Aerial film crews need to fly their own cinema camera and get steady pictures with it. The product is a heavy-lift multirotor camera drone with a stabilised three-axis gimbal. Crews order single aircraft, each set up for one customer's camera, and expect to repair it in the field with hand tools. About 20 are built a year.

The camera with its lens measures about 340 x 150 x 190 mm and weighs 4.5 kg. Other cameras weigh up to 7.25 kg. It is held from below by two 3/8-16 threads (ISO 1222), 30 mm apart. The crew must be able to balance it without tools.

The drone works outdoors in dry weather and lands on grass and gravel. Losing one motor must not cost the camera. Anyone beside the aircraft must be able to cut flight power with all covers on.

The maker is a small metalworking shop that cannot cut carbon fibre.

| Need | Target or limit |
|---|---|
| Span over the propellers | 2.0 m at most |
| Height | 0.9 m at most |
| Ready-to-fly mass, 4.5 kg camera | 24 kg |
| Hover, 4.5 kg camera, a fifth of the charge left | 0.14 h |
| Full thrust over weight, 7.25 kg camera | 1.7 at least |
| One motor out, 7.25 kg camera | holds height |
| Voltage on circuits that can be touched | under 60 V DC |
| Pan | endless |
| Tilt | 90° down, 30° up |
| Roll | 20°, on top of a 45° bank |
| Rotor shake reaching the camera in hover | 5 % at most |
| Ground clearance, lens level | 80 mm at least |
| Level landing | 2 g, friction 0.5 |
| Side drift caught on one side of the landing gear | 0.8 m/s |

---

## Weight sets the lift

I add up the masses: packs 3.9 kg, camera 4.5, lift drives 3.6, gimbal and its mount 6.9, the rest with leads 7.9. That is about 26.8 kg, above the 24 kg asked. I size for the true figure. Shedding 2.8 kg would take a lighter gimbal and frame, because smaller packs would shorten the hover. With the 7.25 kg camera it becomes 29.5 kg, or 290 N.

| Choice | Taken | Rejected, and why |
|---|---|---|
| Rotors | eight in one plane | Six: with one out and its opposite idled, four carry 290/4 = 72 N each, above the 70 N available |
| Layout | flat ring | Coaxial pairs of the same propellers: even 20 % more hover power cuts 8.3 minutes to 6.9 |
| Flight rail | twelve cells, 44.4 V | Six cells: about 680 A at full throttle, through two plugs good for 250 A peak each |
| Legs | fixed | Retracting: a clear view sideways, but two actuators on an overweight aircraft |
| Gimbal buffers | eight | Four: the heavy camera sinks them 4.8 of the 5 mm before the stops |

Motors on a 650 mm radius stand 497 mm apart, which leaves 65 mm between the tips of 17-inch propellers.

In hover each rotor lifts 26.8 × 9.81 / 8 = 33 N and needs an estimated 0.76 N·m. With one motor out, the other seven hold height and heading with at most about 51 N each, and torque rises with thrust to 1.2 N·m. The motor is rated 1.5 N·m and peaks at 2.2.

Two 8 Ah packs in parallel hold 44.4 × 16 = 710 Wh. They read 50.4 V when full, so the rail stays under 60 V.

## Arms that come out of a closed hub

Carbon tube is bought cut and drilled. At the face of the outer hub clamp, full thrust gives 70 N × 525 mm = 37 N·m. Over 770 mm³ in the 25 x 21 tube that is 48 MPa.

Two 3 mm 7075 plates sandwich split clamps at 58 and 120 mm radius. A 5 mm spring pin stops each arm turning. It sits in the inner clamp, where the tube bends least. The two leg arms have a 19 mm bore, because the leg's pin bears on their wall.

## Legs that work as springs

There are no dampers. Each upright is a solid 10 x 20 mm bar of 7075. A drift of 0.8 m/s at 29.5 kg brings 9.4 J, and the foot moves about 119 mm. Stress at the lower gusset bolt is (158 N × 570 mm + 290 N × 119 mm) / 309 mm³ = 403 MPa, against a yield of about 500. 6061 would bend.

Fore and aft the pin is the weak point. A 2 g landing puts 145 N on each skid. Through the 645 mm leg that presses the pin on the carbon with 145 × 645 / 22 / (5 × 3) = 283 MPa.

## Keeping rotor shake out of the picture

The gimbal hangs from a floating plate on eight gel buffers of 7 N/mm. With 10.9 kg on them they resonate at √(56,000/10.9) / 2π = 11 Hz. Hover shake comes at 93 Hz, so about 1/((93/11.4)² − 1) = 1.5 % passes, leaving damping out. Rubber stops end the travel 3 mm either way.

## Three axes without gears

All three axes use one direct-drive cartridge: a 50 x 20 torque motor on a hollow shaft, with no reducer to add backlash. A load 10 mm out of balance at a 25° lean would already take 0.54 N·m on pan. So four slides with hand levers bring the camera within about 1.5 mm.

| Axis | Mass turned, heavy camera | Torque at 1.5 mm offset | Motor, rated / peak |
|---|---|---|---|
| Pan | 13.0 kg | 0.19 N·m | 0.55 / 1.5 |
| Roll | 10.4 kg | 0.15 N·m | 0.55 / 1.5 |
| Tilt | 9.0 kg | 0.13 N·m | 0.55 / 1.5 |

What is left accelerates the camera. At 1 g sideways about 29 N·m reaches the pan bearings, which stand 40 mm apart. That puts about 725 N on the front one, which is rated 2.9 kN. The rear one also takes the 127 N side force, about 850 N across the shaft. A nut clamps the rear bearing to a shoulder, so the hanging weight passes through metal and not through glue.

The pan arm is a closed tube between drum and column, because a sideways load twists it.

## Pieces for twenty aircraft a year

No piece justifies a hard mould, so shapes follow general tools.

| Family | Material | Process | What it asks of the shape |
|---|---|---|---|
| Hub and floating plates | 7075, 3 and 4 mm | laser | flat, through holes only |
| Deck, gussets, other plates | 6061, 2 and 3 mm | laser | the same |
| Clamps, motor mounts, gimbal links | 6061 | milling | rounded pocket corners |
| Housings, shields, posts, adapter | 6061 | turning | steps on one axis, cross features last |
| Gimbal shafts | 7075 | turning | the same |
| Uprights, skids | 7075 bar, 6061 tube | sawing, drilling | constant section |
| Bus box, lead guides, arming handle, battery dock | PA12 | printing | thick enough to screw or glue |
| Canopy | ABS, 1.8 mm | vacuum forming | 6.5° draft, 42 mm corners |
| Bus disc and ring | tinned copper, 4 mm | laser | tapped for ring terminals |

Motors, propellers, speed controllers, packs, bearings, buffers and levers are bought.

## Leads, and one handle that cuts them

Three phase leads run inside each arm. Printed guides keep them off the cross pins. A latching plug at the arm's end draws out on 45 mm of slack, so a motor is changed without opening the hub.

The gimbal's battery rides behind its column. Motor power therefore never crosses the endless pan joint, and a slip ring passes only commands.

Both packs' plus leads pass arming plugs held in one red handle. It hangs 28 mm below the canopy's rim. A ball lock pin holds it home. For use while the propellers turn, a stop switch on a boom beyond the blade tips must open a latching contactor in the flight rail. Its weight, its breaking current and its safety against opening in flight are to be worked out and tested. The flight rail has no fuse, because a blown one would drop the aircraft.

## Building and servicing

1. Thread the arm leads and build the arms with their motors.
2. Stand the hub bolts in the bottom plate, stack clamps and top plate, slide in the arms, pin and tighten.
3. Plug in the speed controllers, then screw the bus box over the opening.
4. Add legs, deck and isolating mount.
5. Hang the gimbal in its slit ring. The ring's screw lies in a notch of the adapter, so the gimbal cannot drop until that screw is right out.
6. Fit camera, packs, canopy and propellers. The arming handle goes in last.

## Check against the brief

| Target | Result | Verdict |
|---|---|---|
| Span 2.0 m | 1.73 m | met |
| Height 0.9 m | 0.805 m | met |
| Mass 24 kg | about 26.8 kg | missed |
| Hover 0.14 h | 710 Wh × 0.8 / 4,100 W = 0.139 h | just missed; the lighter gimbal and frame would cure this too, as 24 kg takes about 3,500 W and gives 0.16 h |
| Thrust over weight 1.7 | 560/290 = 1.9, about 1.8 on low packs | to be tested |
| One motor out | at most 51 N and 1.2 N·m a rotor | to be tested |
| Under 60 V | 50.4 V | met |
| Endless pan | slip ring, no stop | met |
| Tilt 90° down, 30° up | 120° and 45° | met |
| Roll 65° in all | 75° each way | met |
| Shake 5 % | 1.5 % calculated | to be tested |
| Clearance 80 mm | 101 mm under the post caps; 92 mm with the camera slid right down | met |
| 2 g landing | leg pin at 283 MPa on carbon | to be tested |
| Drift 0.8 m/s | upright at 403 MPa; gusset bolts, arm and clamps unproven | to be tested |
| Camera threads, 30 mm apart | two 3/8-16 screws, drawn 30 mm apart, 4.5 mm out of the plate | met |
| Camera 340 x 150 x 190 mm | 196 mm between the tilt brackets; its rear swings at 136 mm, the yoke bar stands at 158 mm | met |
| Balance without tools | four lever-locked slides | met at 4.5 kg; heavier cameras to be tested |
| Field repair with hand tools | a motor comes off once its guard plate, screws and plug are undone; an arm needs deck and bus box off, its hub nuts slackened and its pin driven out | arm change to be tried with a crew's tools |
| Power cut with covers on | handle and its lock pin both reached below the rim, but under the propellers | missed while the propellers turn, when only the radio stops them safely; met once they stand still |

Some weak spots stay open. The legs stand in the picture when the lens looks sideways; only retracting ones would cure that, so the buyer must say whether the view will do. A lens pointed down on the ground clears it by only about 20 mm, which grass or gravel can bridge. Before release the landing routine must level the lens first, or the uprights must be lengthened and their stress worked out again. The gimbal has no brakes and goes limp when switched off, so it needs a lock that holds the lens level; the model has none yet.

To the buyer: the model that follows does not have the stop switch yet, and no aircraft may be released without it. Would you accept 26.8 kg plus what the switch adds, and a hover short of 0.14 h, or should I start on a lighter gimbal and frame?

design.py (build123d, millimetres) builds the pieces and their assembly, and ends with product, the parts list, where each made piece names the folder of its shop programs. Its other words: bodies: what moves as one, the first standing still; joins: how the copies of a body hold; joints: a tree, each at 0 in the pose drawn; cables: drawn only; order: each copy with the way it comes from, and how far; show: about six seconds of the product at work; carries: the load of its use; yearly: how many are made in a year; spec: the ratings, loads, sizes and flows of such a product; drives: what moves each axis; tools: tool points with their payload; balances: it walks, flies, swims or balances. Part 1 of 5:

FILE: design.py
"""Heavy-lift octocopter with a three-axis cinema gimbal. x: along the leg arms, -y: forward, z: up."""
import math

from build123d import *


# ---- Standards
PITCH = {2.5: 0.45, 3: 0.5, 4: 0.7, 5: 0.8, 6: 1, 8: 1, 12: 1, 17: 1}
TAP_DRILL = {2.5: 2.05, 3: 2.5, 4: 3.3, 5: 4.2, 6: 5, 8: 7, 12: 11}
CLEAR = {2.5: 2.9, 3: 3.4, 4: 4.5, 5: 5.5, 6: 6.6}
TAPPING_HOLE = 2.3  # for a 2.9 thread-forming screw in nylon
SINK_D = 8  # counterbore for an M4 cap screw
LEAD_IN = 0.5
PIN_D, PIN_L, PIN_SEAT, PRESS = 3, 12, 6, 0.02
PIN_HOLE = PIN_D - PRESS  # reamed for a press fit
THICK, THIN = 3, 2
GROMMET_HOLE, GROMMET_BORE, GROMMET_LIP, GROMMET_BEAD = 12, 8, 2, 0.5

# ---- Arms and hub
ARMS, MOTOR_R, ARM_Z = 8, 650, 645
STEP = 360 / ARMS
TUBE_D, TUBE_BORE, TUBE_FROM, TUBE_L = 25, 21, 45, 575
LEG_ARM_BORE, CROSS_PIN = 19, (5, 32)  # a spring pin right through tube and clamp keeps each arm and leg from turning
GUIDE_L, GUIDE_WALL, GUIDE_WEB, GUIDE_PLAY = 30, 1, (24, 7.6), 0.2  # at each cross pin a guide keeps the phase leads off the steel
CLAMP_W, CLAMP_H, CLAMP_T, CLAMP_BOLTS, CLAMP_GAP = 40, 16, 10, 32, 0.25
CLAMP_R = (58, 120)
HUB_FLATS, HUB_CORNER = 256, 12
HUB_TOP = CLAMP_H + THICK
HUB_OPENING, OPENING_BORE = 80, 76  # through both plates the fingers reach the phase leads
PHASE_PLUG, PHASE_NOSE, PHASE_PITCH = (12, 22, 8), (6, 19, 6), 6.5  # a keyed plug at each speed controller
MOTOR_PLUG, MOTOR_NOSE, MOTOR_PLUG_X, TUBE_BUSH = (16.5, 14), (12, 8), -58, (16, 5)  # and a latching one in each arm's outer end
ESC_R, ESC, TIE_W, TIE_T = 89, (50, 28, 12), 3.6, 1.2
ESC_FAN, ESC_FAN_X, ESC_TIE_X, ESC_FEED_X, FIN_H = (30, 10), 9, -10, -16.5, 5
WHIP_AT, WHIP_L = (100, -60), 110
AIR_HOLE, HUB_WINDOW = 24, (40, 28)

# ---- Power bus, heights over the arms' axes: a plus disc on a plinth within a minus ring, shut in a nylon box
BUS_T, BUS_D, BUS_RING, PLUS_R, MINUS_R, BUS_SCREW_R, PLUS_Z, MINUS_Z = 4, 59, (84, 60), 24, 36, 10, 47, 38
BOX_D, BOX_WALL, BOX_Z, BOX_TOP, BOX_LID, BOX_BOSS_R, BOX_BOSS_D, BOX_ANGLES = 112, 3, 34, 58.5, 2, 52, 8, (16, 164, 253)
BOX_LEG_R, BOX_LEG_D, BOX_LEG_ANGLES, BOX_GRIP, BOX_SINK = 47.5, 10, (0.5 * STEP, 3.5 * STEP, 6.5 * STEP), 8, 6
TERMINAL, TERMINAL_T, TERMINAL_AXIS = {4: (8, 5.6, 14, 4), 5: (10, 6.6, 16, 6)}, 1, 3.5  # DIN 46234, by screw: tongue, barrel, reach, and its lead's diameter
MAIN_ANGLES, FUSE_ANGLE, FUSE_R, FUSE_BLOCK = (1.5 * STEP, 2.5 * STEP), 7.5 * STEP, 88, (32, 24, 13)

# ---- Motor mount, about the motor's axis, x outward
SEAT_FROM, SEAT_TO, SEAT_BOLT_X = -80, -30, (-74, -36)
MOUNT_END, TROUGH_END_R = -22, 6
WAIST, TABLE_LOBE_D, TABLE_LOBES = (28, 2), 9, (-90, -40, 40, 90)
MOUNT_PIN_X, MOUNT_PIN_L = -55, 5  # the pin sets the motor upright on its tube
TABLE_D, TABLE_T, TABLE_POCKET, TABLE_FLOOR = 54, 10, 34, 4
MOTOR_BOLTS, MOTOR_VENT = 25, 10
PRONG_AT, PRONG_D = (22, 6), 7
EAR_H, CAP_HOLES, CAP_HOLE_D = 9, (-70, -60, -50, -40), 4
GUARD_TAIL, GUARD_W = -102, 20
MOTOR_D, BASE_H, BELL_TOP, PROP_Z, PROP_HUB = 50, 9, 41, 55, (20, 8)
LIFT_STATOR_D, LIFT_STACK, LIFT_TEETH, LIFT_END_TURN, LIFT_GAP = 44, 25, 24, 2.5, 0.3  # the lift motor's stator
CAN_Z, CAN_BORE = (BASE_H + 1, BASE_H + 1 + LIFT_STACK), LIFT_STATOR_D + 2 * LIFT_GAP
COIL_Z, COIL_D = (CAN_Z[0] - LIFT_END_TURN, CAN_Z[1] + LIFT_END_TURN), LIFT_STATOR_D - 2 * LIFT_END_TURN
PROP_WASHER_H, STUD_TOP = 4, 85
PROP_PITCH = 147  # 17 x 5.8 inch
BLADE = [(7, 13, 6), (20, 17, 5), (40, 28, 4), (65, 38, 3.6), (95, 41, 3.2), (130, 37, 2.6), (165, 31, 2), (195, 23, 1.5), (209, 16, 1.1), (216, 5, 0.6)]  # radius, chord, thickness
BLADE_ANGLES = (31, -22, -10, 29, 35, -58, 13, 6)
REAR_ARM, FRONT_ARM = 2, 6

# ---- Legs
LEG_X, LEG_CLAMPS = 445, 48
LEG_W, LEG_T, LEG_WALL, SKID_L, UPRIGHT_TOP = 20, 10, 2, 680, 628
GUSSET_W, GUSSET_TIP, GUSSET_TOP, GUSSET_KNEE, GUSSET_END = 58, 22, 21, -27, -87
GUSSET_BOLT_Z = (610, 570)
FOOT_W, FOOT_TIP, FOOT_Z = 60, 22, (2, 18, 68)
FOOT_BOLTS = [(-20, 10), (20, 10), (0, 34), (0, 58)]
SLEEVE_D, SLEEVE_HOLE, LEG_HOLE, PACKER_L = 5.8, 6, 4.2, 56
PACKER_T, PACKER_Z, LEG_PIN_X = CLAMP_H - LEG_W / 2, sum(GUSSET_BOLT_Z) / 2, LEG_X - LEG_CLAMPS / 2

# ---- Deck, packs and avionics
POST_D, LONG_POST, SHORT_POST, POST_THREAD = 8, 45, 27, 8
DECK_POST_R = 112
DECK_Z = ARM_Z + HUB_TOP + LONG_POST
DECK_TOP = DECK_Z + THIN
DECK_W, DECK_L, DECK_CORNER, DECK_Y = 236, 370, 34, -5
PACK_VOLTS = 44.4  # twelve cells
PACK, PACK_PITCH, PACK_Y, PAD_T, STOP_PAD_T = (65, 190, 76), 66, 24, 5, 3
PACKS_W, AIR_WINDOW, BUS_WINDOW = PACK_PITCH + PACK[0], (44, 40), 118
STRAP_Y, STRAP_W, STRAP_T, STRAP_SLOT = (-22, 72), 20, 1.5, 5
STOP_LEG, STOP_WALL, STOP_L, STOP_BOLT_X, STOP_BOLT_Y = 15, 2, 110, 32, 9
SOCKET_X, SOCKET_Y, SOCKET, SOCKET_BOLTS, SOCKET_FLANGE, PLUG_H, POLES = 34, 159, (12, 24), 33, 6, 28, 12
ARMING_X, ARMING_Y, ARMING_Z = SOCKET_X - POLES / 2, SOCKET_Y + POLES / 2, DECK_Z - LONG_POST
ARMING_PLATE, ARMING_POSTS = (130, 140, 178), [(-50, 146), (50, 146), (0, 172)]  # the plate's width, front and back
HANDLE, HANDLE_SEAT, HANDLE_NOTCH, HANDLE_BAR = (86, 17, 54), 8, (27.4, 15), 8
FAN_AT, FAN, FAN_OPENING, FAN_BOLTS = (92, 112), (50, 15), 45, 40
SENSOR, SENSOR_WINDOW = (72, 8, 19), (52, 9, 9.5)  # the window's width, height and depth under the deck
CONTROLLER_Y, CONTROLLER, CONTROLLER_PORTS, BOBBIN_AT, BOBBIN = -135, (80, 46, 16), (14, 20), (32, 15), (8, 8)
DECK_SLOT_Y, DECK_SLOT, LEAD_WAY, COAX_WAY = -98, (66, 12), (66, -90), (96, -66)
REGULATOR_AT, REGULATOR, REGULATOR_HOLES, REGULATOR_PLUG_Y, SPACER_L = (72, -130), (36, 56), (14, 24), 22, 5
RADIO_X, RADIO_Y, RADIO, MAST_AT = 96, 8, (22, 48, 12), (0, -172)
PCB_T = 1.6

# ---- A ball lock pin holds the arming handle: its button springs back only when the handle is home and the balls have passed the bush
LOCK_PIN_D = 6  # pin diameter
LOCK_PIN_GRIP = 50  # grip length, shoulder to balls
LOCK_PIN_TIP = 7  # length past the grip
LOCK_PIN_BALL = 2.2  # ball diameter
LOCK_PIN_OVER = 7  # across the balls, locked
LOCK_PIN_SHOULDER = 10  # shoulder diameter
LOCK_PIN_ST = 2  # shoulder thickness
LOCK_PIN_HL = 32  # handle length
LOCK_PIN_HW = 12  # handle width
LOCK_PIN_HH = 13  # handle height
LOCK_PIN_BUTTON = 6  # button diameter
LOCK_PIN_TRAVEL = 2.5  # button travel
LOCK_AT, LOCK_BOSS, LOCK_BUSH, LOCK_COLLAR, LOCK_PLAY = (56, ARMING_Y), 14, (10, 7), (13, 3), 0.5
HANDLE_Z, LOCK_Z = ARMING_Z - PLUG_H + HANDLE_SEAT, ARMING_Z + LOCK_COLLAR[1] + LOCK_PLAY - LOCK_PIN_GRIP

# ---- Canopy
CANOPY_W, CANOPY_L, CANOPY_H, CANOPY_Y, CANOPY_Z = 276, 410, 187, -5, 618
CANOPY_DRAFT, CANOPY_CORNER, CANOPY_EDGE = 6.5, 42, 28
CANOPY_WALL = 1.8
NOTCH_W, NOTCH_TOP, SIDE_NOTCH_W, SIDE_NOTCH_TOP, SIDE_NOTCH_R = 29, 42, 44, 47, 10
LUG_X, LUG_Y, LUG_W, LUG_H, LUG_BOSS = 64, 174, 20, 16, 6
PEG_D, PEG_TIP, PEG_L, PEG_HOLE = 8, 2, (4, 12), 8.6  # the lugs' pegs lead the canopy onto the deck
STUD_AT, STUD_D, STUD_NECK, STUD_WEB, STUD_WING = (126.5, 77), 6, 3, (5, 7), (16, 3, 17)  # four quarter-turn studs, whose wings hang just below the rim
KEEPER_W, KEEPER_H, KEEPER_BOSS, RECEPTACLE_D, HUB_EAR = 22, 14, 7, 10, (22, 14)
KEEPER_Z = ARM_Z - CLAMP_H
AERIAL_R, TAPE_R, TAPE_W, TAPE_T, TIE_R, COAX_D = 398, 323, 19, 0.5, (236, 362), 1.8
LAMP_X, LAMP, LAMP_TIE_R = -94, (14, 9), 330
COAX_Z = -(TUBE_D + COAX_D) / 2

# ---- Isolating mount
PAN_ANGLE, TILT_ANGLE = 25, 2
STAR_R, STAR_TIP, STAR_VALLEY = 100, 12, 88
CRADLE_POST_R, CRADLE_HOLE, POST_CLEAR = 76, 128, 14
HANGER_POST_R, LINK_AT, LINK_THREAD, FLOAT_HOLE = 84, (74, 157.5), 8, 30
BUFFER_D, BUFFER_H, BUFFER_PLATE, BUFFER_THREAD = 15, 16, 1.5, 4.5  # 18 high when free; under the gimbal the eight resonate at 11 Hz
FLOAT_T, FLOAT_TRAVEL, BUMPER_D, REBOUND = 4, 3, 12, (18, 7.6)  # rubber stops end the floating plate's travel both ways
HANGER_Z = ARM_Z - HUB_TOP - SHORT_POST - THICK
CRADLE_Z = HANGER_Z - LONG_POST - THICK
FLOAT_Z = CRADLE_Z + THICK + BUFFER_H
ADAPTER_H, ADAPTER_D, ADAPTER_RIM, ADAPTER_RIM_H, ADAPTER_BORE = 24, 49.95, 60, 6, 16
RELEASE_D, RELEASE_BORE, RELEASE_H, RELEASE_EAR, RELEASE_ANGLE = 72, 50, 14, (62, 34), 35  # the gimbal's quick release
RELEASE_BOLTS, RELEASE_ANGLES, PINCH_Y, PINCH_THREAD, PINCH_SPACER, PINCH_L = 62, range(145, 311, 55), 26, 14, 60, 120

# ---- Gimbal motor cartridge: z = 0 at the housing's rear face, output toward +z
HOUSING_D, HOUSING_L, HOUSING_BOLTS = 62, 41, 56
STATOR_D, STATOR_BORE, STATOR_Z, END_TURN, AIR_GAP, ROTOR_BORE, BOND = 50, 35, (7, 27), 2.5, 0.6, 26, 0.05
FRONT_BEARING, REAR_BEARING, IDLER_BEARING = (30, 42, 7), (17, 30, 7), (12, 21, 5)
REAR_SEAT, IDLER_SEAT = (outside - 0.01 for bore, outside, width in (REAR_BEARING, IDLER_BEARING))  # M7
FRONT_SEAT, FRONT_SHOULDER = FRONT_BEARING[1] + 0.02, 36  # G6: the outer ring slides on its wave washer
WAVE_WASHER, WAVE_H = (41.6, 35, 0.5), 2  # 4 high when free; it preloads the pair with 75 N
FLANGE_D, FLANGE_Z, FLANGE_BOLTS, PILOT_D, PILOT_H, SHAFT_BORE = 46, (42, 50), 38, 20, 2, 7
SHIELD_T, SHIELD_REAR, SHIELD_FRONT, WIRE_HOLE, WIRE_AT = 4, -6, 3, 6, (20, 225)
STATOR_PLUG_R, STATOR_PLUG_MOUTH, STATOR_PLUG_PITCH = 14.6, 3.3, 1.5  # on the board's back, under the wire hole and 1.8 outside the magnet
NUT_M, NUT_D, NUT_H, NUT_SLOT, MAGNET = 17, 28, 5, (4, 2), (20, 10, 5)  # KM 3 bearing nut
TAB_D, TAB_T, KEYWAY = 24, 1, (4, 1.5)  # MB 3 tab washer
COUPLING_SEAT, COUPLING_L = 7.9, 8
NUT_Z = SHIELD_REAR - TAB_T - NUT_H
SHAFT_END = NUT_Z - 0.5 - MAGNET[2]
BOARD_D, BOARD_HOLE, BOARD_BOLTS, BOARD_ANGLES, BOARD_SPACER = 48, 12, 40, (30, 150, 270), 14
BOARD_Z = SHIELD_REAR - BOARD_SPACER
CAP_L, CAP_END, CAP_PORT_Z, WAY = 28, 2, -24.5, 10
LINK_WALL, LINK_HOLE, RING_D, PLAY = 6, 48, 70, 0.1

# ---- Gimbal links, about the pan axis, y toward the battery
GIMBAL_Z, COLUMN_Y, TILT_REACH = 238, 135, 193  # the gimbal hangs under the hub's centre, with its column slid forward into balance
TILT_Y, SLIDE = COLUMN_Y - TILT_REACH, (-25, 20)
PAN_ARM_Z = FLOAT_Z - ADAPTER_H - FLANGE_Z[1] - SHIELD_T
DRUM_D, DRUM_H, PAN_ARM_W, PAN_ARM_H, PAN_ARM_L, PAN_WALL, RAMP_FROM, RAMP_ANGLE = 66, 40, 34, 33, COLUMN_Y + 80, 5, 60, 30
RAMP_Y = (RAMP_FROM, RAMP_FROM + (DRUM_H - PAN_ARM_H) / math.tan(math.radians(RAMP_ANGLE)))
NOSE_W, NOSE_OUT, NOSE_H, EDGE = 18, 40, 19, 2
COVER_BOLTS, COVER_ANGLES, LOBE_D, RING_BOLTS = 58, (0, 180, 270), 7, 20
LEVER_Y, LEVER_Z, TICKS_Y = COLUMN_Y + 38, -17, range(COLUMN_Y - 55, COLUMN_Y + 21, 5)
LEVER_SLOT = (LEVER_Y + SLIDE[0] - CLEAR[5] / 2, LEVER_Y + SLIDE[1] + CLEAR[5] / 2)
PAN_BORE, PAN_POCKETS = 22, ((0, 40), (COLUMN_Y - 10, PAN_ARM_L - PAN_WALL))  # between drum and column the arm is a closed tube
PANEL_Y, PANEL_Z, PANEL = (42, 108), -20, (12, 0.8)
TICK, TICK_L, TICK_Z, YOKE_EDGE, WAY_DEEP = (1, 0.3), 7, -8, 1.5, 12
SLIDE_NUT = (26, 20, 5)
COLUMN_W, COLUMN_T, HEAD_W, HEAD_H, HEAD_SLOPE = 44, 35, 54, 16, 10
SIDE_SLOT, SIDE_SLOT_Y, SIDE_SLOT_Z, FRONT_SCREW = (4, 1), (136, 178), -19, (0, 172)
GLIDE = (PAN_ARM_W, 8, 0.5)  # the column slides on two pads
COLUMN_H = PAN_ARM_Z - PAN_ARM_H - GLIDE[2] - PLAY - GIMBAL_Z
SADDLE_L, SADDLE_LIP, SADDLE_ROOF, SADDLE_BOLT_X, SADDLE_BOLT_Y = 45, 25, 6, 22, (7, 28)
BAY_W, BAY_Y, BAY_FLOOR, DOCK_BOLT_X, DOCK_BOLT_Y = 36, (52, 180), 4, 13, (47, 188)
DOCK_T, DOCK_Y, SHELF_T, RAIL_Y, RAIL_L, SHELF_SCREW, CONTACT_Y = 3, (39, 194), 4, (72, 150), 16, 54, 112
CONTACT_X, CONTACT_D, CONTACT_L, RIB_T, RIB_H = 5, 5, 8, 5, 10
BATTERY = (44, 141, 60)
YOKE_H, YOKE_T, YOKE_IN, BAR_T, BOSS_T, BOSS_D, BOSS_W, REBATE = 46, 14, 126, 16, 16, 60, 88, 2
YOKE_FACE_Y = COLUMN_Y + LINK_WALL - (FLANGE_Z[1] - HOUSING_L)
YOKE_L = YOKE_FACE_Y - BOSS_T - TILT_Y
YOKE_BOLT, YOKE_RECESS, YOKE_SLOT, YOKE_SLOT_X, YOKE_SLOT_Y = 13, 8, (26, 9), (40, 72, 104, 136), 8.5
CHANNEL, CHANNEL_END, BAR_SLOT_X, BAR_WAY = 36, 110, (58, 90), 8
ROLL, TILT = (-75, 75), (-120, 45)  # roll: 25 of command on top of 50 of the aircraft's bank
OVERRUN, ROLL_STOP_R, TILT_STOP_R, STOP_PIN, GROOVE = 5, 36, 17, (6, 20), (6.5, 4)  # hard stops past these ranges
ROLL_SEAT, TILT_SEAT, STOP_HOLE, STOP_BUFFER = 10, 14, STOP_PIN[0] - PRESS, (10, 5.8, 9)
STOP_LEDGE = ROLL_STOP_R * math.cos(math.radians(ROLL[1] + OVERRUN)) - STOP_BUFFER[0] / 2

# ---- Camera cage, about the tilt axis
CAGE_X, CAGE_Y, CAGE_POST_D, CAGE_POST_BORE, CAGE_POST_Z = 109, -30, 16, 11, (-133, 17)
BRACKET_T, BRACKET_NOSE, BRACKET_H, DRIVE_PAD, IDLER_PAD = 25, -43, 34, 50, 44
BRACKET_X = YOKE_IN + LINK_WALL - (FLANGE_Z[1] - HOUSING_L)
AXLE_SEAT, AXLE_COLLAR, AXLE_BORE = 14, 14.5, 7
POST_CAP_D, POST_CAP_T, POST_CAP_STUD, POST_TICKS = 28, 4, 10, range(10, 111, 5)
SLIDER_Z, SLIDER_W, SLIDER_H, SLIDER_EAR, SLIT, SLIDER_STUD = -117, 24, 27, (16, 27), 1.5, 20
TONGUE_L, TONGUE_W, TONGUE_H, TONGUE_BOLTS = 42, 16, 15, (23, 35)
CAGE_BAR, BAR_BEVEL, FLANK_ANGLE = (190, 25, 12), 4, 30
FLANK, LAND = math.tan(math.radians(FLANK_ANGLE)), 1  # the slope of a 60 degree dovetail, and the blunt edge at its foot
SHOE, SHOE_POCKET = (16, 9.5, 10), (21, 7)
BASE_Z = SLIDER_Z + TONGUE_H + CAGE_BAR[2]
CAMERA_X = -20  # the camera is slid off the middle to balance the tilt motor
BASE_W, BASE_Y, BASE_T, BASE_FLOOR, BASE_BOLT_X, BASE_BOLT_Y = 74, (-60, 45), 18, 10, 31, (-51, -9)
LEDGE, MOUTH, DOVETAIL_PLAY = 8, 2, 0.6
JAW_X, JAW_L, JAW_HEEL, BASE_STUD_Y, BASE_STUD_Z = 24.5, 32, 1.5, 26, 5.5
PLATE_W, PLATE_T, PLATE_Y, PLATE_TAPER, PLATE_SLOT_Y, CAMERA_SCREW_Y = 50, 10, (-60, 70), (3, 12), (-25, 45), (-5, 25)
SCREW_RECESS, SCREW_OUT, SCREW_SOCKET = 5, 4.5, 7  # ISO 1222: a 3/8-16 camera screw stands 4.5 out of the plate
CATCH_AT, CATCH_GROOVE, PLATE_TRAVEL = (-16, 28), (5, 4.5), (-10, 20)  # a sprung pin in a closed groove stops the plate both ways
POD_H, POD_L, POD_POCKET, POD_STUD_X, POD_SINK, LID_BOLT_X = 36, 60, (42, 40, 16), -15, 20, 28
LENS_Z, BODY_Y, BODY_W, BODY_Z = 6, (-52, 80), 98, (-48, 104)
VIDEO, VIDEO_AT = (70, 46, 16), (25, 36)  # the video transmitter on the camera's far side

LOW = (Align.CENTER, Align.CENTER, Align.MIN)
HIGH = (Align.CENTER, Align.CENTER, Align.MAX)
UP, DOWN, FLIP = (0, 0, 1), (0, 0, -1), Rot(180, 0, 0)


def polar(r, angle):
    return r * math.cos(math.radians(angle)), r * math.sin(math.radians(angle))


def ring(d, count=4, start=45):
    return [polar(d / 2, start + 360 * k / count) for k in range(count)]


def both(x, ys):
    return [(s * x, y) for y in ys for s in (-1, 1)]


def on(points, z):
    return [(x, y, z) for x, y in points]


def drill(points, way, d, depth):
    with Locations(*[Plane(p, z_dir=way) for p in points]):
        Cylinder(d / 2, depth, align=LOW, mode=Mode.SUBTRACT)


def tap(points, way, m, depth):
    """A blind thread, drilled three pitches deeper."""
    drill(points, way, m, depth)
    drill(points, way, TAP_DRILL[m], depth + 3 * PITCH[m])


def lead_in(at, way, d):
    with Locations(Plane(at, z_dir=way)):
        Cone(d / 2 + LEAD_IN, d / 2, LEAD_IN, align=LOW, mode=Mode.SUBTRACT)


def holes(points, d):
    with Locations(*points):
        Circle(d / 2, mode=Mode.SUBTRACT)


def block(x, y, z, mode=Mode.ADD):
    with Locations((x[0], y[0], z[0])):
        Box(x[1] - x[0], y[1] - y[0], z[1] - z[0], align=Align.MIN, mode=mode)


def span(width):
    return -width / 2, width / 2


def turned(profile):
    """A solid of revolution about z from (diameter, z) corners."""
    with BuildPart() as part:
        with BuildSketch(Plane.XZ):
            Polygon(*[(d / 2, z) for d, z in profile], align=None)
        revolve(axis=Axis.Z)
    return part.part


def sleeve(outside, bore, z0, z1):
    return turned([(bore, z0), (outside, z0), (outside, z1), (bore, z1)])


def stop_groove(r, first, last):
    """An arc groove in which a stop pin meets the ends at these two angles."""
    slack = math.degrees((GROOVE[0] - STOP_PIN[0]) / 2 / r)
    SlotArc(Edge.make_three_point_arc(polar(r, first + slack), polar(r, (first + last) / 2), polar(r, last - slack)), GROOVE[0])


CLAMP_HOLES = [tuple(Vector(r, s * CLAMP_BOLTS / 2).rotate(Axis.Z, STEP * k))[:2] for k in range(ARMS) for r in CLAMP_R for s in (-1, 1)]
DECK_POSTS = ring(2 * DECK_POST_R, ARMS, STEP / 2)
BOX_LEGS, PIN_HOLES = [polar(BOX_LEG_R, a) for a in BOX_LEG_ANGLES], ring(2 * CLAMP_R[0], ARMS, 0)
# The bus's terminals as angle and screw: the speed controllers, the fuse block, the packs. Each minus lies a quarter step beside its plus
PLUS = [(STEP * k, 4) for k in range(ARMS)] + [(FUSE_ANGLE, 4)] + [(a, 5) for a in MAIN_ANGLES]
MINUS = [(a + (STEP / 4 if 90 <= a <= 270 else -STEP / 4), m) for a, m in PLUS]
DISC_SCREWS, RING_BUS_SCREWS, BOX_BOSSES = both(BUS_SCREW_R, [0]), [polar(MINUS_R, a) for a in BOX_ANGLES], [polar(BOX_BOSS_R, a) for a in BOX_ANGLES]
HANGER_POSTS, RELEASE_HOLES = ring(2 * HANGER_POST_R, 4, STEP / 2), [polar(RELEASE_BOLTS / 2, a) for a in RELEASE_ANGLES]
SEAT_BOLTS = [(x, s * CLAMP_BOLTS / 2) for x in SEAT_BOLT_X for s in (-1, 1)]
PRONGS = [(PRONG_AT[0], s * PRONG_AT[1]) for s in (-1, 1)]
GUARD_BOLTS = SEAT_BOLTS + PRONGS
LEG_CLAMP_BOLTS = both(LEG_CLAMPS / 2, span(CLAMP_BOLTS))
STOP_Y = [PACK_Y + s * (PACK[1] / 2 + STOP_PAD_T) for s in (-1, 1)]
STOP_BOLTS = both(STOP_BOLT_X, (STOP_Y[0] - STOP_BOLT_Y, STOP_Y[1] + STOP_BOLT_Y))
SOCKETS, SENSOR_Y = both(SOCKET_X, [SOCKET_Y]), STOP_Y[1] + STOP_BOLT_Y
SOCKET_SCREWS = [(x, y + dy) for x, y in SOCKETS for dy in span(SOCKET_BOLTS)]
ARMING_SOCKETS, FANS = both(ARMING_X, [ARMING_Y]), both(FAN_AT[0], [FAN_AT[1]])
ARMING_SCREWS = [(x + dx, y) for x, y in ARMING_SOCKETS for dx in span(SOCKET_BOLTS)]
FAN_SCREWS = [(x + d, y + d) for x, y in FANS for d in span(FAN_BOLTS)]
STRAP_SLOTS = both((PACKS_W + STRAP_SLOT) / 2, STRAP_Y)
DECK_WAYS = both(LEAD_WAY[0], [LEAD_WAY[1]]) + both(COAX_WAY[0], [COAX_WAY[1]])
BOBBINS = both(BOBBIN_AT[0], (CONTROLLER_Y - BOBBIN_AT[1], CONTROLLER_Y + BOBBIN_AT[1]))
REGULATOR_BOLTS = both(REGULATOR_HOLES[0], (-REGULATOR_HOLES[1], REGULATOR_HOLES[1]))
REGULATOR_SCREWS = [(REGULATOR_AT[0] + x, REGULATOR_AT[1] + y) for x, y in REGULATOR_BOLTS]
LUGS = both(LUG_X, (CANOPY_Y - LUG_Y, CANOPY_Y + LUG_Y))
STUDS = both(STUD_AT[0], (-STUD_AT[1], STUD_AT[1]))
BUFFERS = ring(2 * STAR_R, 8, 22.5)
CRADLE_POSTS, BUMPERS = ring(2 * CRADLE_POST_R, 8, 0), ring(2 * CRADLE_POST_R, 8, 22.5)
FLANGE_HOLES, HOUSING_HOLES, DOWEL_AT = ring(FLANGE_BOLTS), ring(HOUSING_BOLTS), (0, FLANGE_BOLTS / 2)
BOARD_HOLES = [polar(BOARD_BOLTS / 2, a) for a in BOARD_ANGLES]
COVER_HOLES = [polar(COVER_BOLTS / 2, a) for a in COVER_ANGLES]
RING_SCREWS = both(RING_BOLTS / 2, [0])
SADDLE_BOLTS, DOCK_BOLTS = both(SADDLE_BOLT_X, SADDLE_BOLT_Y), both(DOCK_BOLT_X, DOCK_BOLT_Y)
YOKE_BOLTS = [(YOKE_L - BAR_T / 2, s * YOKE_BOLT) for s in (-1, 1)]
YOKE_PORT = (YOKE_L - BAR_T + 4, 0)
BASE_BOLTS, LID_BOLTS = both(BASE_BOLT_X, BASE_BOLT_Y), both(LID_BOLT_X, [CAGE_Y])
BAR_BOLTS = [(s * (CAGE_X - x), 0) for s in (-1, 1) for x in TONGUE_BOLTS]


# ================================================================ Airframe
def hub_outline():
    RegularPolygon(HUB_FLATS / 2, ARMS, major_radius=False, rotation=STEP / 2)
    fillet(vertices(), HUB_CORNER)
    holes(CLAMP_HOLES, CLEAR[3])
    holes(PIN_HOLES, CROSS_PIN[0] + 1)  # the cross pins are driven through these
    holes([(0, 0)], HUB_OPENING)


def make_hub_top_plate():
    with BuildPart() as plate:
        with BuildSketch():
            hub_outline()
            holes(DECK_POSTS, CLEAR[4])
            holes(BOX_LEGS, 3)  # M3 through
            with PolarLocations(ESC_R, ARMS):
                RectangleRounded(32, 18, 5, mode=Mode.SUBTRACT)
                with Locations(*[(ESC_TIE_X, y) for y in span(ESC[1] + 3.5)]):
                    SlotOverall(7, 3.5, mode=Mode.SUBTRACT)  # for the speed controller's cable tie
            holes(ring(2 * ESC_R, ARMS, STEP / 2)[:-1], AIR_HOLE)  # the fuse block takes the last one's place
        extrude(amount=THICK)
    return plate.part


def make_hub_bottom_plate():
    with BuildPart() as plate:
        with BuildSketch():
            hub_outline()
            for x, y in STUDS:  # ears for the canopy's studs
                with Locations(Location((x, y), math.degrees(math.atan2(y / STUD_AT[1], x / STUD_AT[0])))):
                    Circle(HUB_EAR[1] / 2)
                    Trapezoid(HUB_EAR[1] + 10, HUB_EAR[0], math.degrees(math.atan2(HUB_EAR[0], 5)), rotation=-90, align=(Align.CENTER, Align.MAX))
            holes(STUDS, CLEAR[STUD_D])
            holes(HANGER_POSTS, CLEAR[4])
            holes([WHIP_AT], 6.5)  # SMA bulkhead
            with PolarLocations(ESC_R, ARMS // 2, 1.5 * STEP):
                RectangleRounded(*HUB_WINDOW, 10, mode=Mode.SUBTRACT)
            with PolarLocations(ESC_R, ARMS):
                SlotOverall(40, 16, mode=Mode.SUBTRACT)
        extrude(amount=THICK)
    return plate.part


def make_tube_clamp():
    """Half a clamp; the tube runs along z, the plate lies on +y."""
    with BuildPart() as clamp:
        with BuildSketch():
            with Locations((0, (CLAMP_H + CLAMP_GAP) / 2)):
                RectangleRounded(CLAMP_W, CLAMP_H - CLAMP_GAP, 1)
            Circle(TUBE_D / 2, mode=Mode.SUBTRACT)
        extrude(amount=CLAMP_T / 2, both=True)
        drill([(x, CLAMP_H, 0) for x in span(CLAMP_BOLTS)], (0, -1, 0), CLEAR[3], CLAMP_H)
        drill([(0, CLAMP_H, 0)], (0, -1, 0), CROSS_PIN[0], CLAMP_H)
    return clamp.part


def arm_tube(bore):
    """The root's pin hole lies in the inner clamp, where the tube is bent least."""
    with BuildPart() as tube:
        with BuildSketch(Plane.YZ.offset(TUBE_FROM)):
            Circle(TUBE_D / 2)
            Circle(bore / 2, mode=Mode.SUBTRACT)
        extrude(amount=TUBE_L)
        drill([(CLAMP_R[0], 0, TUBE_D / 2)], DOWN, CROSS_PIN[0], TUBE_D)
        drill([(MOTOR_R + MOUNT_PIN_X, 0, 0)], DOWN, PIN_D + PLAY, TUBE_D)
    return tube.part


def make_arm_tube():
    return arm_tube(TUBE_BORE)


def make_leg_arm_tube():
    plain = arm_tube(LEG_ARM_BORE)
    with BuildPart() as tube:
        add(plain)
        drill([(LEG_PIN_X, TUBE_D / 2, 0)], (0, -1, 0), CROSS_PIN[0], TUBE_D)
    return tube.part


def lead_guide(bore):
    """Glued into a tube that runs along x, and lined up by a slave pin along z. Its web sheathes the cross pin and parts the leads into two channels."""
    outside = bore - GUIDE_PLAY
    liner = bevelled(outside, outside - 2 * GUIDE_WALL, *span(GUIDE_L))
    with BuildPart() as guide:
        with BuildSketch():
            SlotOverall(*GUIDE_WEB)
        extrude(amount=outside / 2, both=True)
        Cylinder((outside - GUIDE_WALL) / 2, GUIDE_L, rotation=(0, 90, 0), mode=Mode.INTERSECT)
        add(liner, rotation=(0, 90, 0))
        drill([(0, 0, -outside / 2)], UP, CROSS_PIN[0] + GUIDE_PLAY, outside)
    return guide.part


def make_lead_guide():
    return lead_guide(TUBE_BORE)


def make_leg_lead_guide():
    return lead_guide(LEG_ARM_BORE)


def waist():
    """The flanks of a tube seat are set back between the screw bosses."""
    with Locations(*[((SEAT_FROM + SEAT_TO) / 2, y) for y in span(CLAMP_W + 12 - 2 * WAIST[1])]):
        RectangleRounded(WAIST[0] + 3, 12, 5.5, mode=Mode.SUBTRACT)


def make_motor_mount():
    with BuildPart() as mount:
        with BuildSketch():
            with Locations(((SEAT_FROM + MOUNT_END) / 2, 0)):
                RectangleRounded(MOUNT_END - SEAT_FROM, CLAMP_W, 3)
            waist()
        extrude(amount=-CLAMP_H)
        with BuildSketch() as table:
            Circle(TABLE_D / 2)
            with Locations((SEAT_TO / 2, 0)):
                Rectangle(-SEAT_TO, CLAMP_W)
            with Locations(*[polar(TABLE_D / 2 - 1, a) for a in TABLE_LOBES]):
                Circle(TABLE_LOBE_D / 2)
            fillet([v for v in table.vertices() if abs(math.hypot(v.X, v.Y) - TABLE_D / 2) < 0.01 and abs(v.Y) > 1], 5.5)
        extrude(amount=-TABLE_T)
        with Locations(*PRONGS):
            Cylinder(PRONG_D / 2, CLAMP_H, align=HIGH)
        with BuildSketch():  # the tube's bed, which runs out round behind the motor
            with Locations((SEAT_FROM - 1, 0)):
                Rectangle(SEAT_TO + TROUGH_END_R - SEAT_FROM + 1, TUBE_D / 2, align=Align.MIN)
            fillet(vertices().group_by(Axis.X)[-1].sort_by(Axis.Y)[-1], TROUGH_END_R)
        revolve(axis=Axis.X, mode=Mode.SUBTRACT)
        drill([(0, 0, -TABLE_FLOOR)], DOWN, TABLE_POCKET, CLAMP_H)
        drill([(0, 0, 0)], DOWN, MOTOR_VENT, TABLE_T)
        drill(on(ring(MOTOR_BOLTS), 0), DOWN, CLEAR[3], TABLE_T)
        drill(on(GUARD_BOLTS, 0), DOWN, 3, CLAMP_H)  # M3 through
        drill([(MOUNT_PIN_X, 0, 0)], DOWN, PIN_HOLE, CLAMP_H)
    return mount.part


def make_mount_cap():
    with BuildPart() as cap:
        with BuildSketch(Plane.XY.offset(2 * CLAMP_GAP)):
            with Locations(((SEAT_FROM + SEAT_TO) / 2, 0)):
                RectangleRounded(SEAT_TO - SEAT_FROM, CLAMP_W, 3)
            waist()
        extrude(amount=CLAMP_H - 2 * CLAMP_GAP)
        with BuildSketch(Plane.XY.offset(EAR_H)):  # the corners are lowered for the screw heads
            with Locations(*[(x + math.copysign(4, x - (SEAT_FROM + SEAT_TO) / 2), y * 1.25) for x, y in SEAT_BOLTS]):
                RectangleRounded(16, 16, 3.5)
        extrude(amount=CLAMP_H, mode=Mode.SUBTRACT)
        drill([(SEAT_FROM, 0, 0)], (1, 0, 0), TUBE_D, SEAT_TO - SEAT_FROM)
        drill(on(SEAT_BOLTS, 0), UP, CLEAR[3], CLAMP_H)
        drill([(x, 0, 0) for x in CAP_HOLES], UP, CAP_HOLE_D, CLAMP_H)
    return cap.part


def make_guard_plate():
    with BuildPart() as plate:
        with BuildSketch():
            half = [(GUARD_TAIL, 6), (SEAT_FROM, CLAMP_W / 2), (SEAT_TO, CLAMP_W / 2), (SEAT_TO + 18, GUARD_W / 2), (TABLE_D / 2, GUARD_W / 2)]
            Polygon(*[(x, -y) for x, y in half], *half[::-1], align=None)
            fillet(vertices(), 4)
            holes(GUARD_BOLTS, CLEAR[3])
            with Locations(((SEAT_FROM + SEAT_TO) / 2, 0)):
                SlotOverall(44, 20, mode=Mode.SUBTRACT)
            with Locations((-4, 0)):
                SlotOverall(36, 10, mode=Mode.SUBTRACT)
            holes([(GUARD_TAIL + 11, 0)], 9)
        extrude(amount=THIN)
    return plate.part


def make_leg_gusset():
    with BuildPart() as plate:
        with BuildSketch():
            half = [(GUSSET_TIP / 2, GUSSET_END), (GUSSET_W / 2, GUSSET_KNEE), (GUSSET_W / 2, GUSSET_TOP)]
            Polygon(*half, *[(-x, y) for x, y in half[::-1]], align=None)
            fillet(vertices(), 3)
            holes(LEG_CLAMP_BOLTS, CLEAR[3])
            holes([(0, z - ARM_Z) for z in GUSSET_BOLT_Z], CLEAR[4])
        extrude(amount=THIN)
    return plate.part


def make_foot_gusset():
    with BuildPart() as plate:
        with BuildSketch():
            half = [(FOOT_W / 2, FOOT_Z[0]), (FOOT_W / 2, FOOT_Z[1]), (FOOT_TIP / 2, FOOT_Z[2])]
            Polygon(*half, *[(-x, y) for x, y in half[::-1]], align=None)
            fillet(vertices(), 3)
            holes(FOOT_BOLTS, CLEAR[4])
        extrude(amount=THIN)
    return plate.part


def make_upright():
    """Solid, and the aircraft's landing spring: it gives 120 mm sideways before it yields. Its inside is"""
    with BuildPart() as bar:
        with BuildSketch(Plane.XY.offset(LEG_W)):
            Rectangle(LEG_T, LEG_W)
        extrude(amount=UPRIGHT_TOP - LEG_W)
        drill([(-LEG_T / 2, y, z) for y, z in FOOT_BOLTS[2:]], (1, 0, 0), LEG_HOLE, LEG_T)
        drill([(0, -LEG_W / 2, z) for z in GUSSET_BOLT_Z], (0, 1, 0), LEG_HOLE, LEG_W)
    return bar.part


def make_skid():
    with BuildPart() as tube:
        with BuildSketch(Plane.XZ):
            Rectangle(LEG_T, LEG_W)
            Rectangle(LEG_T - 2 * LEG_WALL, LEG_W - 2 * LEG_WALL, mode=Mode.SUBTRACT)
        extrude(amount=SKID_L / 2, both=True)
        drill([(-LEG_T / 2, y, 0) for y, z in FOOT_BOLTS[:2]], (1, 0, 0), SLEEVE_HOLE, LEG_T)
    return tube.part


PACKER_HOLES, SLEEVE_L = [(0, z - PACKER_Z) for z in GUSSET_BOLT_Z], LEG_T - PLAY
SLEEVE_PROFILE = [(LEG_HOLE, SLEEVE_L), (SLEEVE_D - 0.6, SLEEVE_L), (SLEEVE_D, SLEEVE_L - 0.3), (SLEEVE_D, 0), (LEG_HOLE, 0)]


def make_leg_packer():
    """Fills the gap between upright and gusset, so that the two gussets work as the flanges of one beam."""
    with BuildPart() as packer:
        Box(LEG_T, PACKER_L, PACKER_T, align=LOW)
        drill(on(PACKER_HOLES, 0), UP, LEG_HOLE, PACKER_T)
    return packer.part


def make_crush_sleeve():
    return turned(SLEEVE_PROFILE)


def post(length):
    with BuildPart() as part:
        Cylinder(POST_D / 2, length, align=LOW)
        chamfer(part.edges().filter_by(GeomType.CIRCLE), 0.3)
        tap([(0, 0, 0)], UP, 4, POST_THREAD)
        tap([(0, 0, length)], DOWN, 4, POST_THREAD)
    return part.part


def make_long_post():
    return post(LONG_POST)


def make_short_post():
    return post(SHORT_POST)


def terminal_holes(r, terminals):
    for m in TERMINAL:
        holes([polar(r, a) for a, size in terminals if size == m], m)  # M4 and M5 through


def make_bus_disc():
    with BuildPart() as disc:
        with BuildSketch():
            Circle(BUS_D / 2)
            terminal_holes(PLUS_R, PLUS)
            holes(DISC_SCREWS, CLEAR[3])
        extrude(amount=BUS_T)
    return disc.part


def make_bus_ring():
    with BuildPart() as bus:
        with BuildSketch():
            Circle(BUS_RING[0] / 2)
            Circle(BUS_RING[1] / 2, mode=Mode.SUBTRACT)
            terminal_holes(MINUS_R, MINUS)
            holes(RING_BUS_SCREWS, CLEAR[3])
        extrude(amount=BUS_T)
    return bus.part


PLUS_LEAD_Z, MINUS_LEAD_Z = (z + BUS_T + TERMINAL_AXIS for z in (PLUS_Z, MINUS_Z))
BUS_LEADS = [(a, TERMINAL[m][3], z) for terminals, z in ((PLUS, PLUS_LEAD_Z), (MINUS, MINUS_LEAD_Z)) for a, m in terminals]  # angle, diameter, height
BOX_IN = BOX_D / 2 - BOX_WALL


def make_bus_box():
    """Stands on three legs over the hub's opening, screwed from above. Each lead lies in a slot of the wall, where a finger of the lid grips it."""
    with BuildPart() as box:
        add(turned([(0, BOX_Z), (BOX_D, BOX_Z), (BOX_D, BOX_TOP), (2 * BOX_IN, BOX_TOP), (2 * BOX_IN, MINUS_Z), (BUS_D, MINUS_Z), (BUS_D, PLUS_Z), (0, PLUS_Z)]))
        with Locations(*on(BOX_BOSSES, BOX_Z)):
            Cylinder(BOX_BOSS_D / 2 - 0.2, BOX_TOP - BOX_Z, align=LOW)
        with Locations(*on(BOX_LEGS, HUB_TOP)):
            Cylinder(BOX_LEG_D / 2, BOX_Z - HUB_TOP, align=LOW)
        with Locations(*on(RING_BUS_SCREWS, BOX_Z)):  # these cover the tips of the ring's screws
            Cylinder(BOX_BOSS_D / 2 - 0.5, 7, align=HIGH)
        for r, terminals, z in ((PLUS_R, PLUS, PLUS_Z), (MINUS_R, MINUS, MINUS_Z)):  # room for the screws' tips
            drill([(*polar(r, a), z) for a, m in terminals], DOWN, 6, 2)
        for a, d, z in BUS_LEADS:
            with Locations(Location((*polar(BOX_IN, a), z - d / 2), a)):
                Box(3 * BOX_WALL, d, BOX_TOP - BOX_Z, align=LOW, mode=Mode.SUBTRACT)
        drill(on(DISC_SCREWS, PLUS_Z) + on(RING_BUS_SCREWS, MINUS_Z) + on(BOX_BOSSES, BOX_TOP), DOWN, TAPPING_HOLE, 9)
        drill(on(BOX_LEGS, HUB_TOP), UP, CLEAR[3], BOX_GRIP)
        drill(on(BOX_LEGS, MINUS_Z), DOWN, BOX_SINK, MINUS_Z - HUB_TOP - BOX_GRIP)
    return box.part


def make_bus_lid():
    with BuildPart() as lid:
        with BuildSketch(Plane.XY.offset(BOX_TOP)):
            Circle(BOX_D / 2)
            holes(BOX_BOSSES, CLEAR[3])
        extrude(amount=BOX_LID)
        for a, d, z in BUS_LEADS:
            with Locations(Location((*polar(BOX_IN + BOX_WALL / 2, a), z + d / 2 - 0.3), a)):
                Box(BOX_WALL - 0.6, d - 0.6, BOX_TOP - z - d / 2 + 0.3, align=LOW)
    return lid.part


def make_arming_plate():
    width, front, back = ARMING_PLATE
    with BuildPart() as plate:
        with BuildSketch():
            with Locations((0, (front + back) / 2)):
                RectangleRounded(width, back - front, 6)
            holes(ARMING_POSTS, CLEAR[4])
            holes(ARMING_SCREWS, CLEAR[3])
            holes([LOCK_AT], LOCK_BUSH[0] - PRESS)
            with Locations(*ARMING_SOCKETS):
                RectangleRounded(SOCKET[1] + 1, SOCKET[0] + 1, 1, mode=Mode.SUBTRACT)
        extrude(amount=THICK)
    return plate.part

def make_arming_handle():
    """Holds both arming plugs astride the rear arm, and hangs below the canopy's rim. z = 0 is its top."""
    width, thick, height = HANDLE
    window = height - HANDLE_NOTCH[1] - 2 * HANDLE_BAR
    with BuildPart() as handle:
        with BuildSketch(Plane.XZ):
            with Locations((0, -height / 2)):
                RectangleRounded(width, height, 2)
            RectangleRounded(HANDLE_NOTCH[0], 2 * HANDLE_NOTCH[1], 4, mode=Mode.SUBTRACT)
            with Locations((0, HANDLE_BAR + window / 2 - height)):
                RectangleRounded(width - 2 * HANDLE_BAR, window, 8, mode=Mode.SUBTRACT)
        extrude(amount=thick / 2, both=True)
        with BuildSketch():  # the boss in which the lock pin stays captive
            with Locations(((width / 2 + LOCK_AT[0]) / 2 - 1, 0)):
                SlotCenterToCenter(LOCK_AT[0] - width / 2 + 2, LOCK_BOSS)
            with Locations((width / 2 - 2, 0)):
                Rectangle(LOCK_BOSS, LOCK_BOSS, align=(Align.MAX, Align.CENTER), mode=Mode.SUBTRACT)
        extrude(amount=LOCK_Z - HANDLE_Z)
        drill([(LOCK_AT[0], 0, 0)], DOWN, LOCK_PIN_D + 0.3, height)
        with Locations(*both(ARMING_X, [0])):
            Box(SOCKET[1] + 0.3, SOCKET[0] + 0.3, HANDLE_SEAT, align=HIGH, mode=Mode.SUBTRACT)
    return handle.part


def make_battery_deck():
    with BuildPart() as deck:
        with BuildSketch():
            with Locations((0, DECK_Y)):
                RectangleRounded(DECK_W, DECK_L, DECK_CORNER)
            holes(DECK_POSTS + ARMING_POSTS + FAN_SCREWS + [MAST_AT], CLEAR[4])
            holes(LUGS, PEG_HOLE)
            holes([(0, 0)], BUS_WINDOW)  # the bus is opened through it
            holes([polar(FUSE_R, FUSE_ANGLE)], AIR_HOLE)  # and the fuses are changed through this
            holes(FANS, FAN_OPENING)
            holes(STOP_BOLTS + SOCKET_SCREWS + BOBBINS + REGULATOR_SCREWS, CLEAR[3])
            holes(DECK_WAYS, GROMMET_HOLE)
            with Locations(*STRAP_SLOTS):
                RectangleRounded(STRAP_SLOT, STRAP_W + 4, 2, mode=Mode.SUBTRACT)
            with Locations(*SOCKETS):
                RectangleRounded(SOCKET[0] + 1, SOCKET[1] + 1, 1, mode=Mode.SUBTRACT)
            with Locations((0, DECK_SLOT_Y)):
                SlotOverall(*DECK_SLOT, mode=Mode.SUBTRACT)
            with Locations((0, CONTROLLER_Y), (-REGULATOR_AT[0], REGULATOR_AT[1])):
                RectangleRounded(*AIR_WINDOW, 10, mode=Mode.SUBTRACT)
        extrude(amount=THIN)
    return deck.part


def make_pack_stop():
    with BuildPart() as angle:
        block(span(STOP_L), (0, STOP_LEG), (0, STOP_WALL))
        block(span(STOP_L), (0, STOP_WALL), (0, STOP_LEG))
        drill(on(both(STOP_BOLT_X, [STOP_BOLT_Y]), 0), UP, CLEAR[3], STOP_WALL)
    return angle.part


def make_pack_pad():
    with BuildPart() as pad:
        with BuildSketch():
            with Locations((0, PACK_Y)):
                RectangleRounded(PACKS_W - 1, PACK[1] - 2, 4)
            holes([(0, 0)], BUS_WINDOW)
            holes(DECK_POSTS, 14)  # round the screw heads
        extrude(amount=PAD_T)
    return pad.part


def make_stop_pad():
    with BuildPart() as pad:
        with BuildSketch():
            RectangleRounded(STOP_L, STOP_LEG, 2)
        extrude(amount=STOP_PAD_T)
    return pad.part


LEAN = math.tan(math.radians(CANOPY_DRAFT))


def canopy_body(wall=0, below=0):
    """The canopy as a solid, wall inside its skin and carried on below its rim."""
    inset = wall / math.cos(math.radians(CANOPY_DRAFT))
    with BuildPart() as body:
        for z in (-below, CANOPY_H - wall):
            with BuildSketch(Plane.XY.offset(z)):
                RectangleRounded(CANOPY_W - 2 * (z * LEAN + inset), CANOPY_L - 2 * (z * LEAN + inset), CANOPY_CORNER - inset)
        loft(ruled=True)
        fillet(body.edges().group_by(Axis.Z)[-1], CANOPY_EDGE - wall)
    return body.part


def notch(k):
    """Width, height over the rim and corner radius of the notch for arm k."""
    return (SIDE_NOTCH_W, SIDE_NOTCH_TOP, SIDE_NOTCH_R) if k % 4 == 0 else (NOTCH_W, NOTCH_TOP, NOTCH_W / 2)


def make_canopy():
    outside, inside = canopy_body(), canopy_body(CANOPY_WALL, 2)
    with BuildPart() as canopy:
        add(outside)
        add(inside, mode=Mode.SUBTRACT)
        for k in range(ARMS):
            width, top, corner = notch(k)
            with BuildSketch(Plane((0, -CANOPY_Y, 0), (*polar(1, STEP * k + 90), 0), (*polar(1, STEP * k), 0)).offset(HUB_FLATS / 2 - 10)):
                if corner < width / 2:
                    RectangleRounded(width, 2 * top, corner)
                else:
                    SlotOverall(2 * top, width, rotation=90)
            extrude(amount=CANOPY_L / 3, mode=Mode.SUBTRACT)
    return canopy.part


def to_wall(across, z, out):
    """From a point so far out, at height z, to the glue line on the canopy's wall."""
    return across / 2 - CANOPY_WALL / math.cos(math.radians(CANOPY_DRAFT)) - (z - CANOPY_Z) * LEAN - out - PLAY


def make_canopy_lug():
    wall = to_wall(CANOPY_L, DECK_TOP, LUG_Y)
    with BuildPart() as lug:
        with BuildSketch(Plane.XZ):
            Polygon((-LUG_BOSS, 0), (wall, 0), (wall - LUG_H * LEAN, LUG_H), (-LUG_BOSS, LUG_H), align=None)
        extrude(amount=LUG_W / 2, both=True)
        add(turned([(0, 0), (PEG_D, 0), (PEG_D, -PEG_L[0]), (PEG_TIP, -PEG_L[1]), (0, -PEG_L[1])]))
    return lug.part


def make_canopy_keeper():
    """Holds a stud's receptacle, and is glued in with the canopy seated. Its chamfer leads it past the deck's edge."""
    wall = to_wall(CANOPY_W, KEEPER_Z, STUD_AT[0])
    with BuildPart() as keeper:
        with BuildSketch(Plane.XZ):
            Polygon((-KEEPER_BOSS, 2), (1 - KEEPER_BOSS, 0), (wall, 0), (wall - KEEPER_H * LEAN, KEEPER_H), (-KEEPER_BOSS, KEEPER_H), align=None)
        extrude(amount=KEEPER_W / 2, both=True)
        drill([(0, 0, 0)], UP, RECEPTACLE_D + 2 * PLAY, KEEPER_H)
    return keeper.part


# ================================================================ Isolating mount
def star():
    Circle(STAR_VALLEY)
    with PolarLocations(STAR_R - STAR_TIP, 8, 22.5):
        SlotOverall(4 * STAR_TIP, 2 * STAR_TIP)
    fillet([v for v in vertices() if abs(math.hypot(v.X, v.Y) - STAR_VALLEY) < 0.01 and abs(v.Y) > 1], 6)


def make_hanger_plate():
    with BuildPart() as plate:
        with BuildSketch():
            star()
            holes(CRADLE_POSTS + HANGER_POSTS, CLEAR[4])
            holes([polar(*LINK_AT)], LINK_THREAD + 0.3)
            holes([(0, 0)], 92)
            holes(BUFFERS, 12)
        extrude(amount=THICK)
    return plate.part


def make_floating_plate():
    with BuildPart() as plate:
        with BuildSketch():
            star()
            holes(CRADLE_POSTS, POST_CLEAR)
            holes(BUFFERS + [polar(RELEASE_BOLTS / 2, RELEASE_ANGLE + a) for a in RELEASE_ANGLES], CLEAR[4])
            holes([(0, 0)], FLOAT_HOLE)  # the command lead's plug passes here
        extrude(amount=FLOAT_T)
    return plate.part


def make_cradle_plate():
    with BuildPart() as plate:
        with BuildSketch():
            star()
            holes(CRADLE_POSTS + BUFFERS, CLEAR[4])
            holes([(0, 0)], CRADLE_HOLE)
        extrude(amount=THICK)
    return plate.part


def make_release_clamp():
    """A slit ring under the floating plate, screwed on by one jaw; the other is free, and closes on the neck with 130 N. z = 0 is its underside."""
    with BuildPart() as clamp:
        with BuildSketch() as outline:
            Circle(RELEASE_D / 2)
            with Locations((0, RELEASE_EAR[1] / 2)):
                RectangleRounded(*RELEASE_EAR, 3)
            with Locations((0, RELEASE_EAR[1] + 5)):
                Rectangle(RELEASE_D, 10, mode=Mode.SUBTRACT)
            fillet([v for v in outline.vertices() if abs(abs(v.X) - RELEASE_EAR[0] / 2) < 0.01 and v.Y < PINCH_Y], 5.5)
            Circle(RELEASE_BORE / 2, mode=Mode.SUBTRACT)
            holes(RELEASE_HOLES, 4)  # M4 through
        extrude(amount=RELEASE_H)
        lead_in((0, 0, 0), UP, RELEASE_BORE)
        drill([(RELEASE_EAR[0] / 2, PINCH_Y, RELEASE_H / 2)], (-1, 0, 0), CLEAR[6], RELEASE_EAR[0] - PINCH_THREAD)
        drill([(-RELEASE_EAR[0] / 2, PINCH_Y, RELEASE_H / 2)], (1, 0, 0), 6, PINCH_THREAD)  # M6 through
        block(span(SLIT), (0, RELEASE_EAR[1]), (0, RELEASE_H), Mode.SUBTRACT)
    return clamp.part


PILOT_BORE, PILOT_DEEP, FLANGE_GRIP = PILOT_D + 0.05, PILOT_H + 0.5, 9
NOTCH_Y, NOTCH_Z = PINCH_Y - CLEAR[6] / 2, [ADAPTER_H - RELEASE_H / 2 + z for z in span(CLEAR[6])]
ADAPTER_PROFILE = [(ADAPTER_BORE, ADAPTER_H), (ADAPTER_D - 2, ADAPTER_H), (ADAPTER_D, ADAPTER_H - 2), (ADAPTER_D, ADAPTER_RIM_H + 3), (ADAPTER_RIM, ADAPTER_RIM_H), (ADAPTER_RIM, 0),
                   (PILOT_BORE + 1, 0), (PILOT_BORE, LEAD_IN), (PILOT_BORE, PILOT_DEEP), (ADAPTER_BORE, PILOT_DEEP)]


def make_gimbal_adapter():
    """The release screw squeezes its neck and lies in its notch: the gimbal can't drop or turn until that screw is right out."""
    with BuildPart() as adapter:
        add(turned(ADAPTER_PROFILE))
        drill(on(FLANGE_HOLES, 0), UP, CLEAR[4], ADAPTER_H)
        drill(on(FLANGE_HOLES, FLANGE_GRIP), UP, SINK_D, ADAPTER_H)
        drill(on([DOWEL_AT], 0), UP, PIN_HOLE, PIN_SEAT)
        block(span(ADAPTER_D), (NOTCH_Y, ADAPTER_D), NOTCH_Z, Mode.SUBTRACT)
    return adapter.part


# ================================================================ Gimbal motor cartridge
BEARING_Z, SHIELD_SEAT = HOUSING_L - FRONT_BEARING[2], SHIELD_REAR + REAR_BEARING[2]
STATOR_SEAT, SPIGOT_D, WAVE_Z = STATOR_D + BOND, STATOR_D, BEARING_Z - WAVE_H
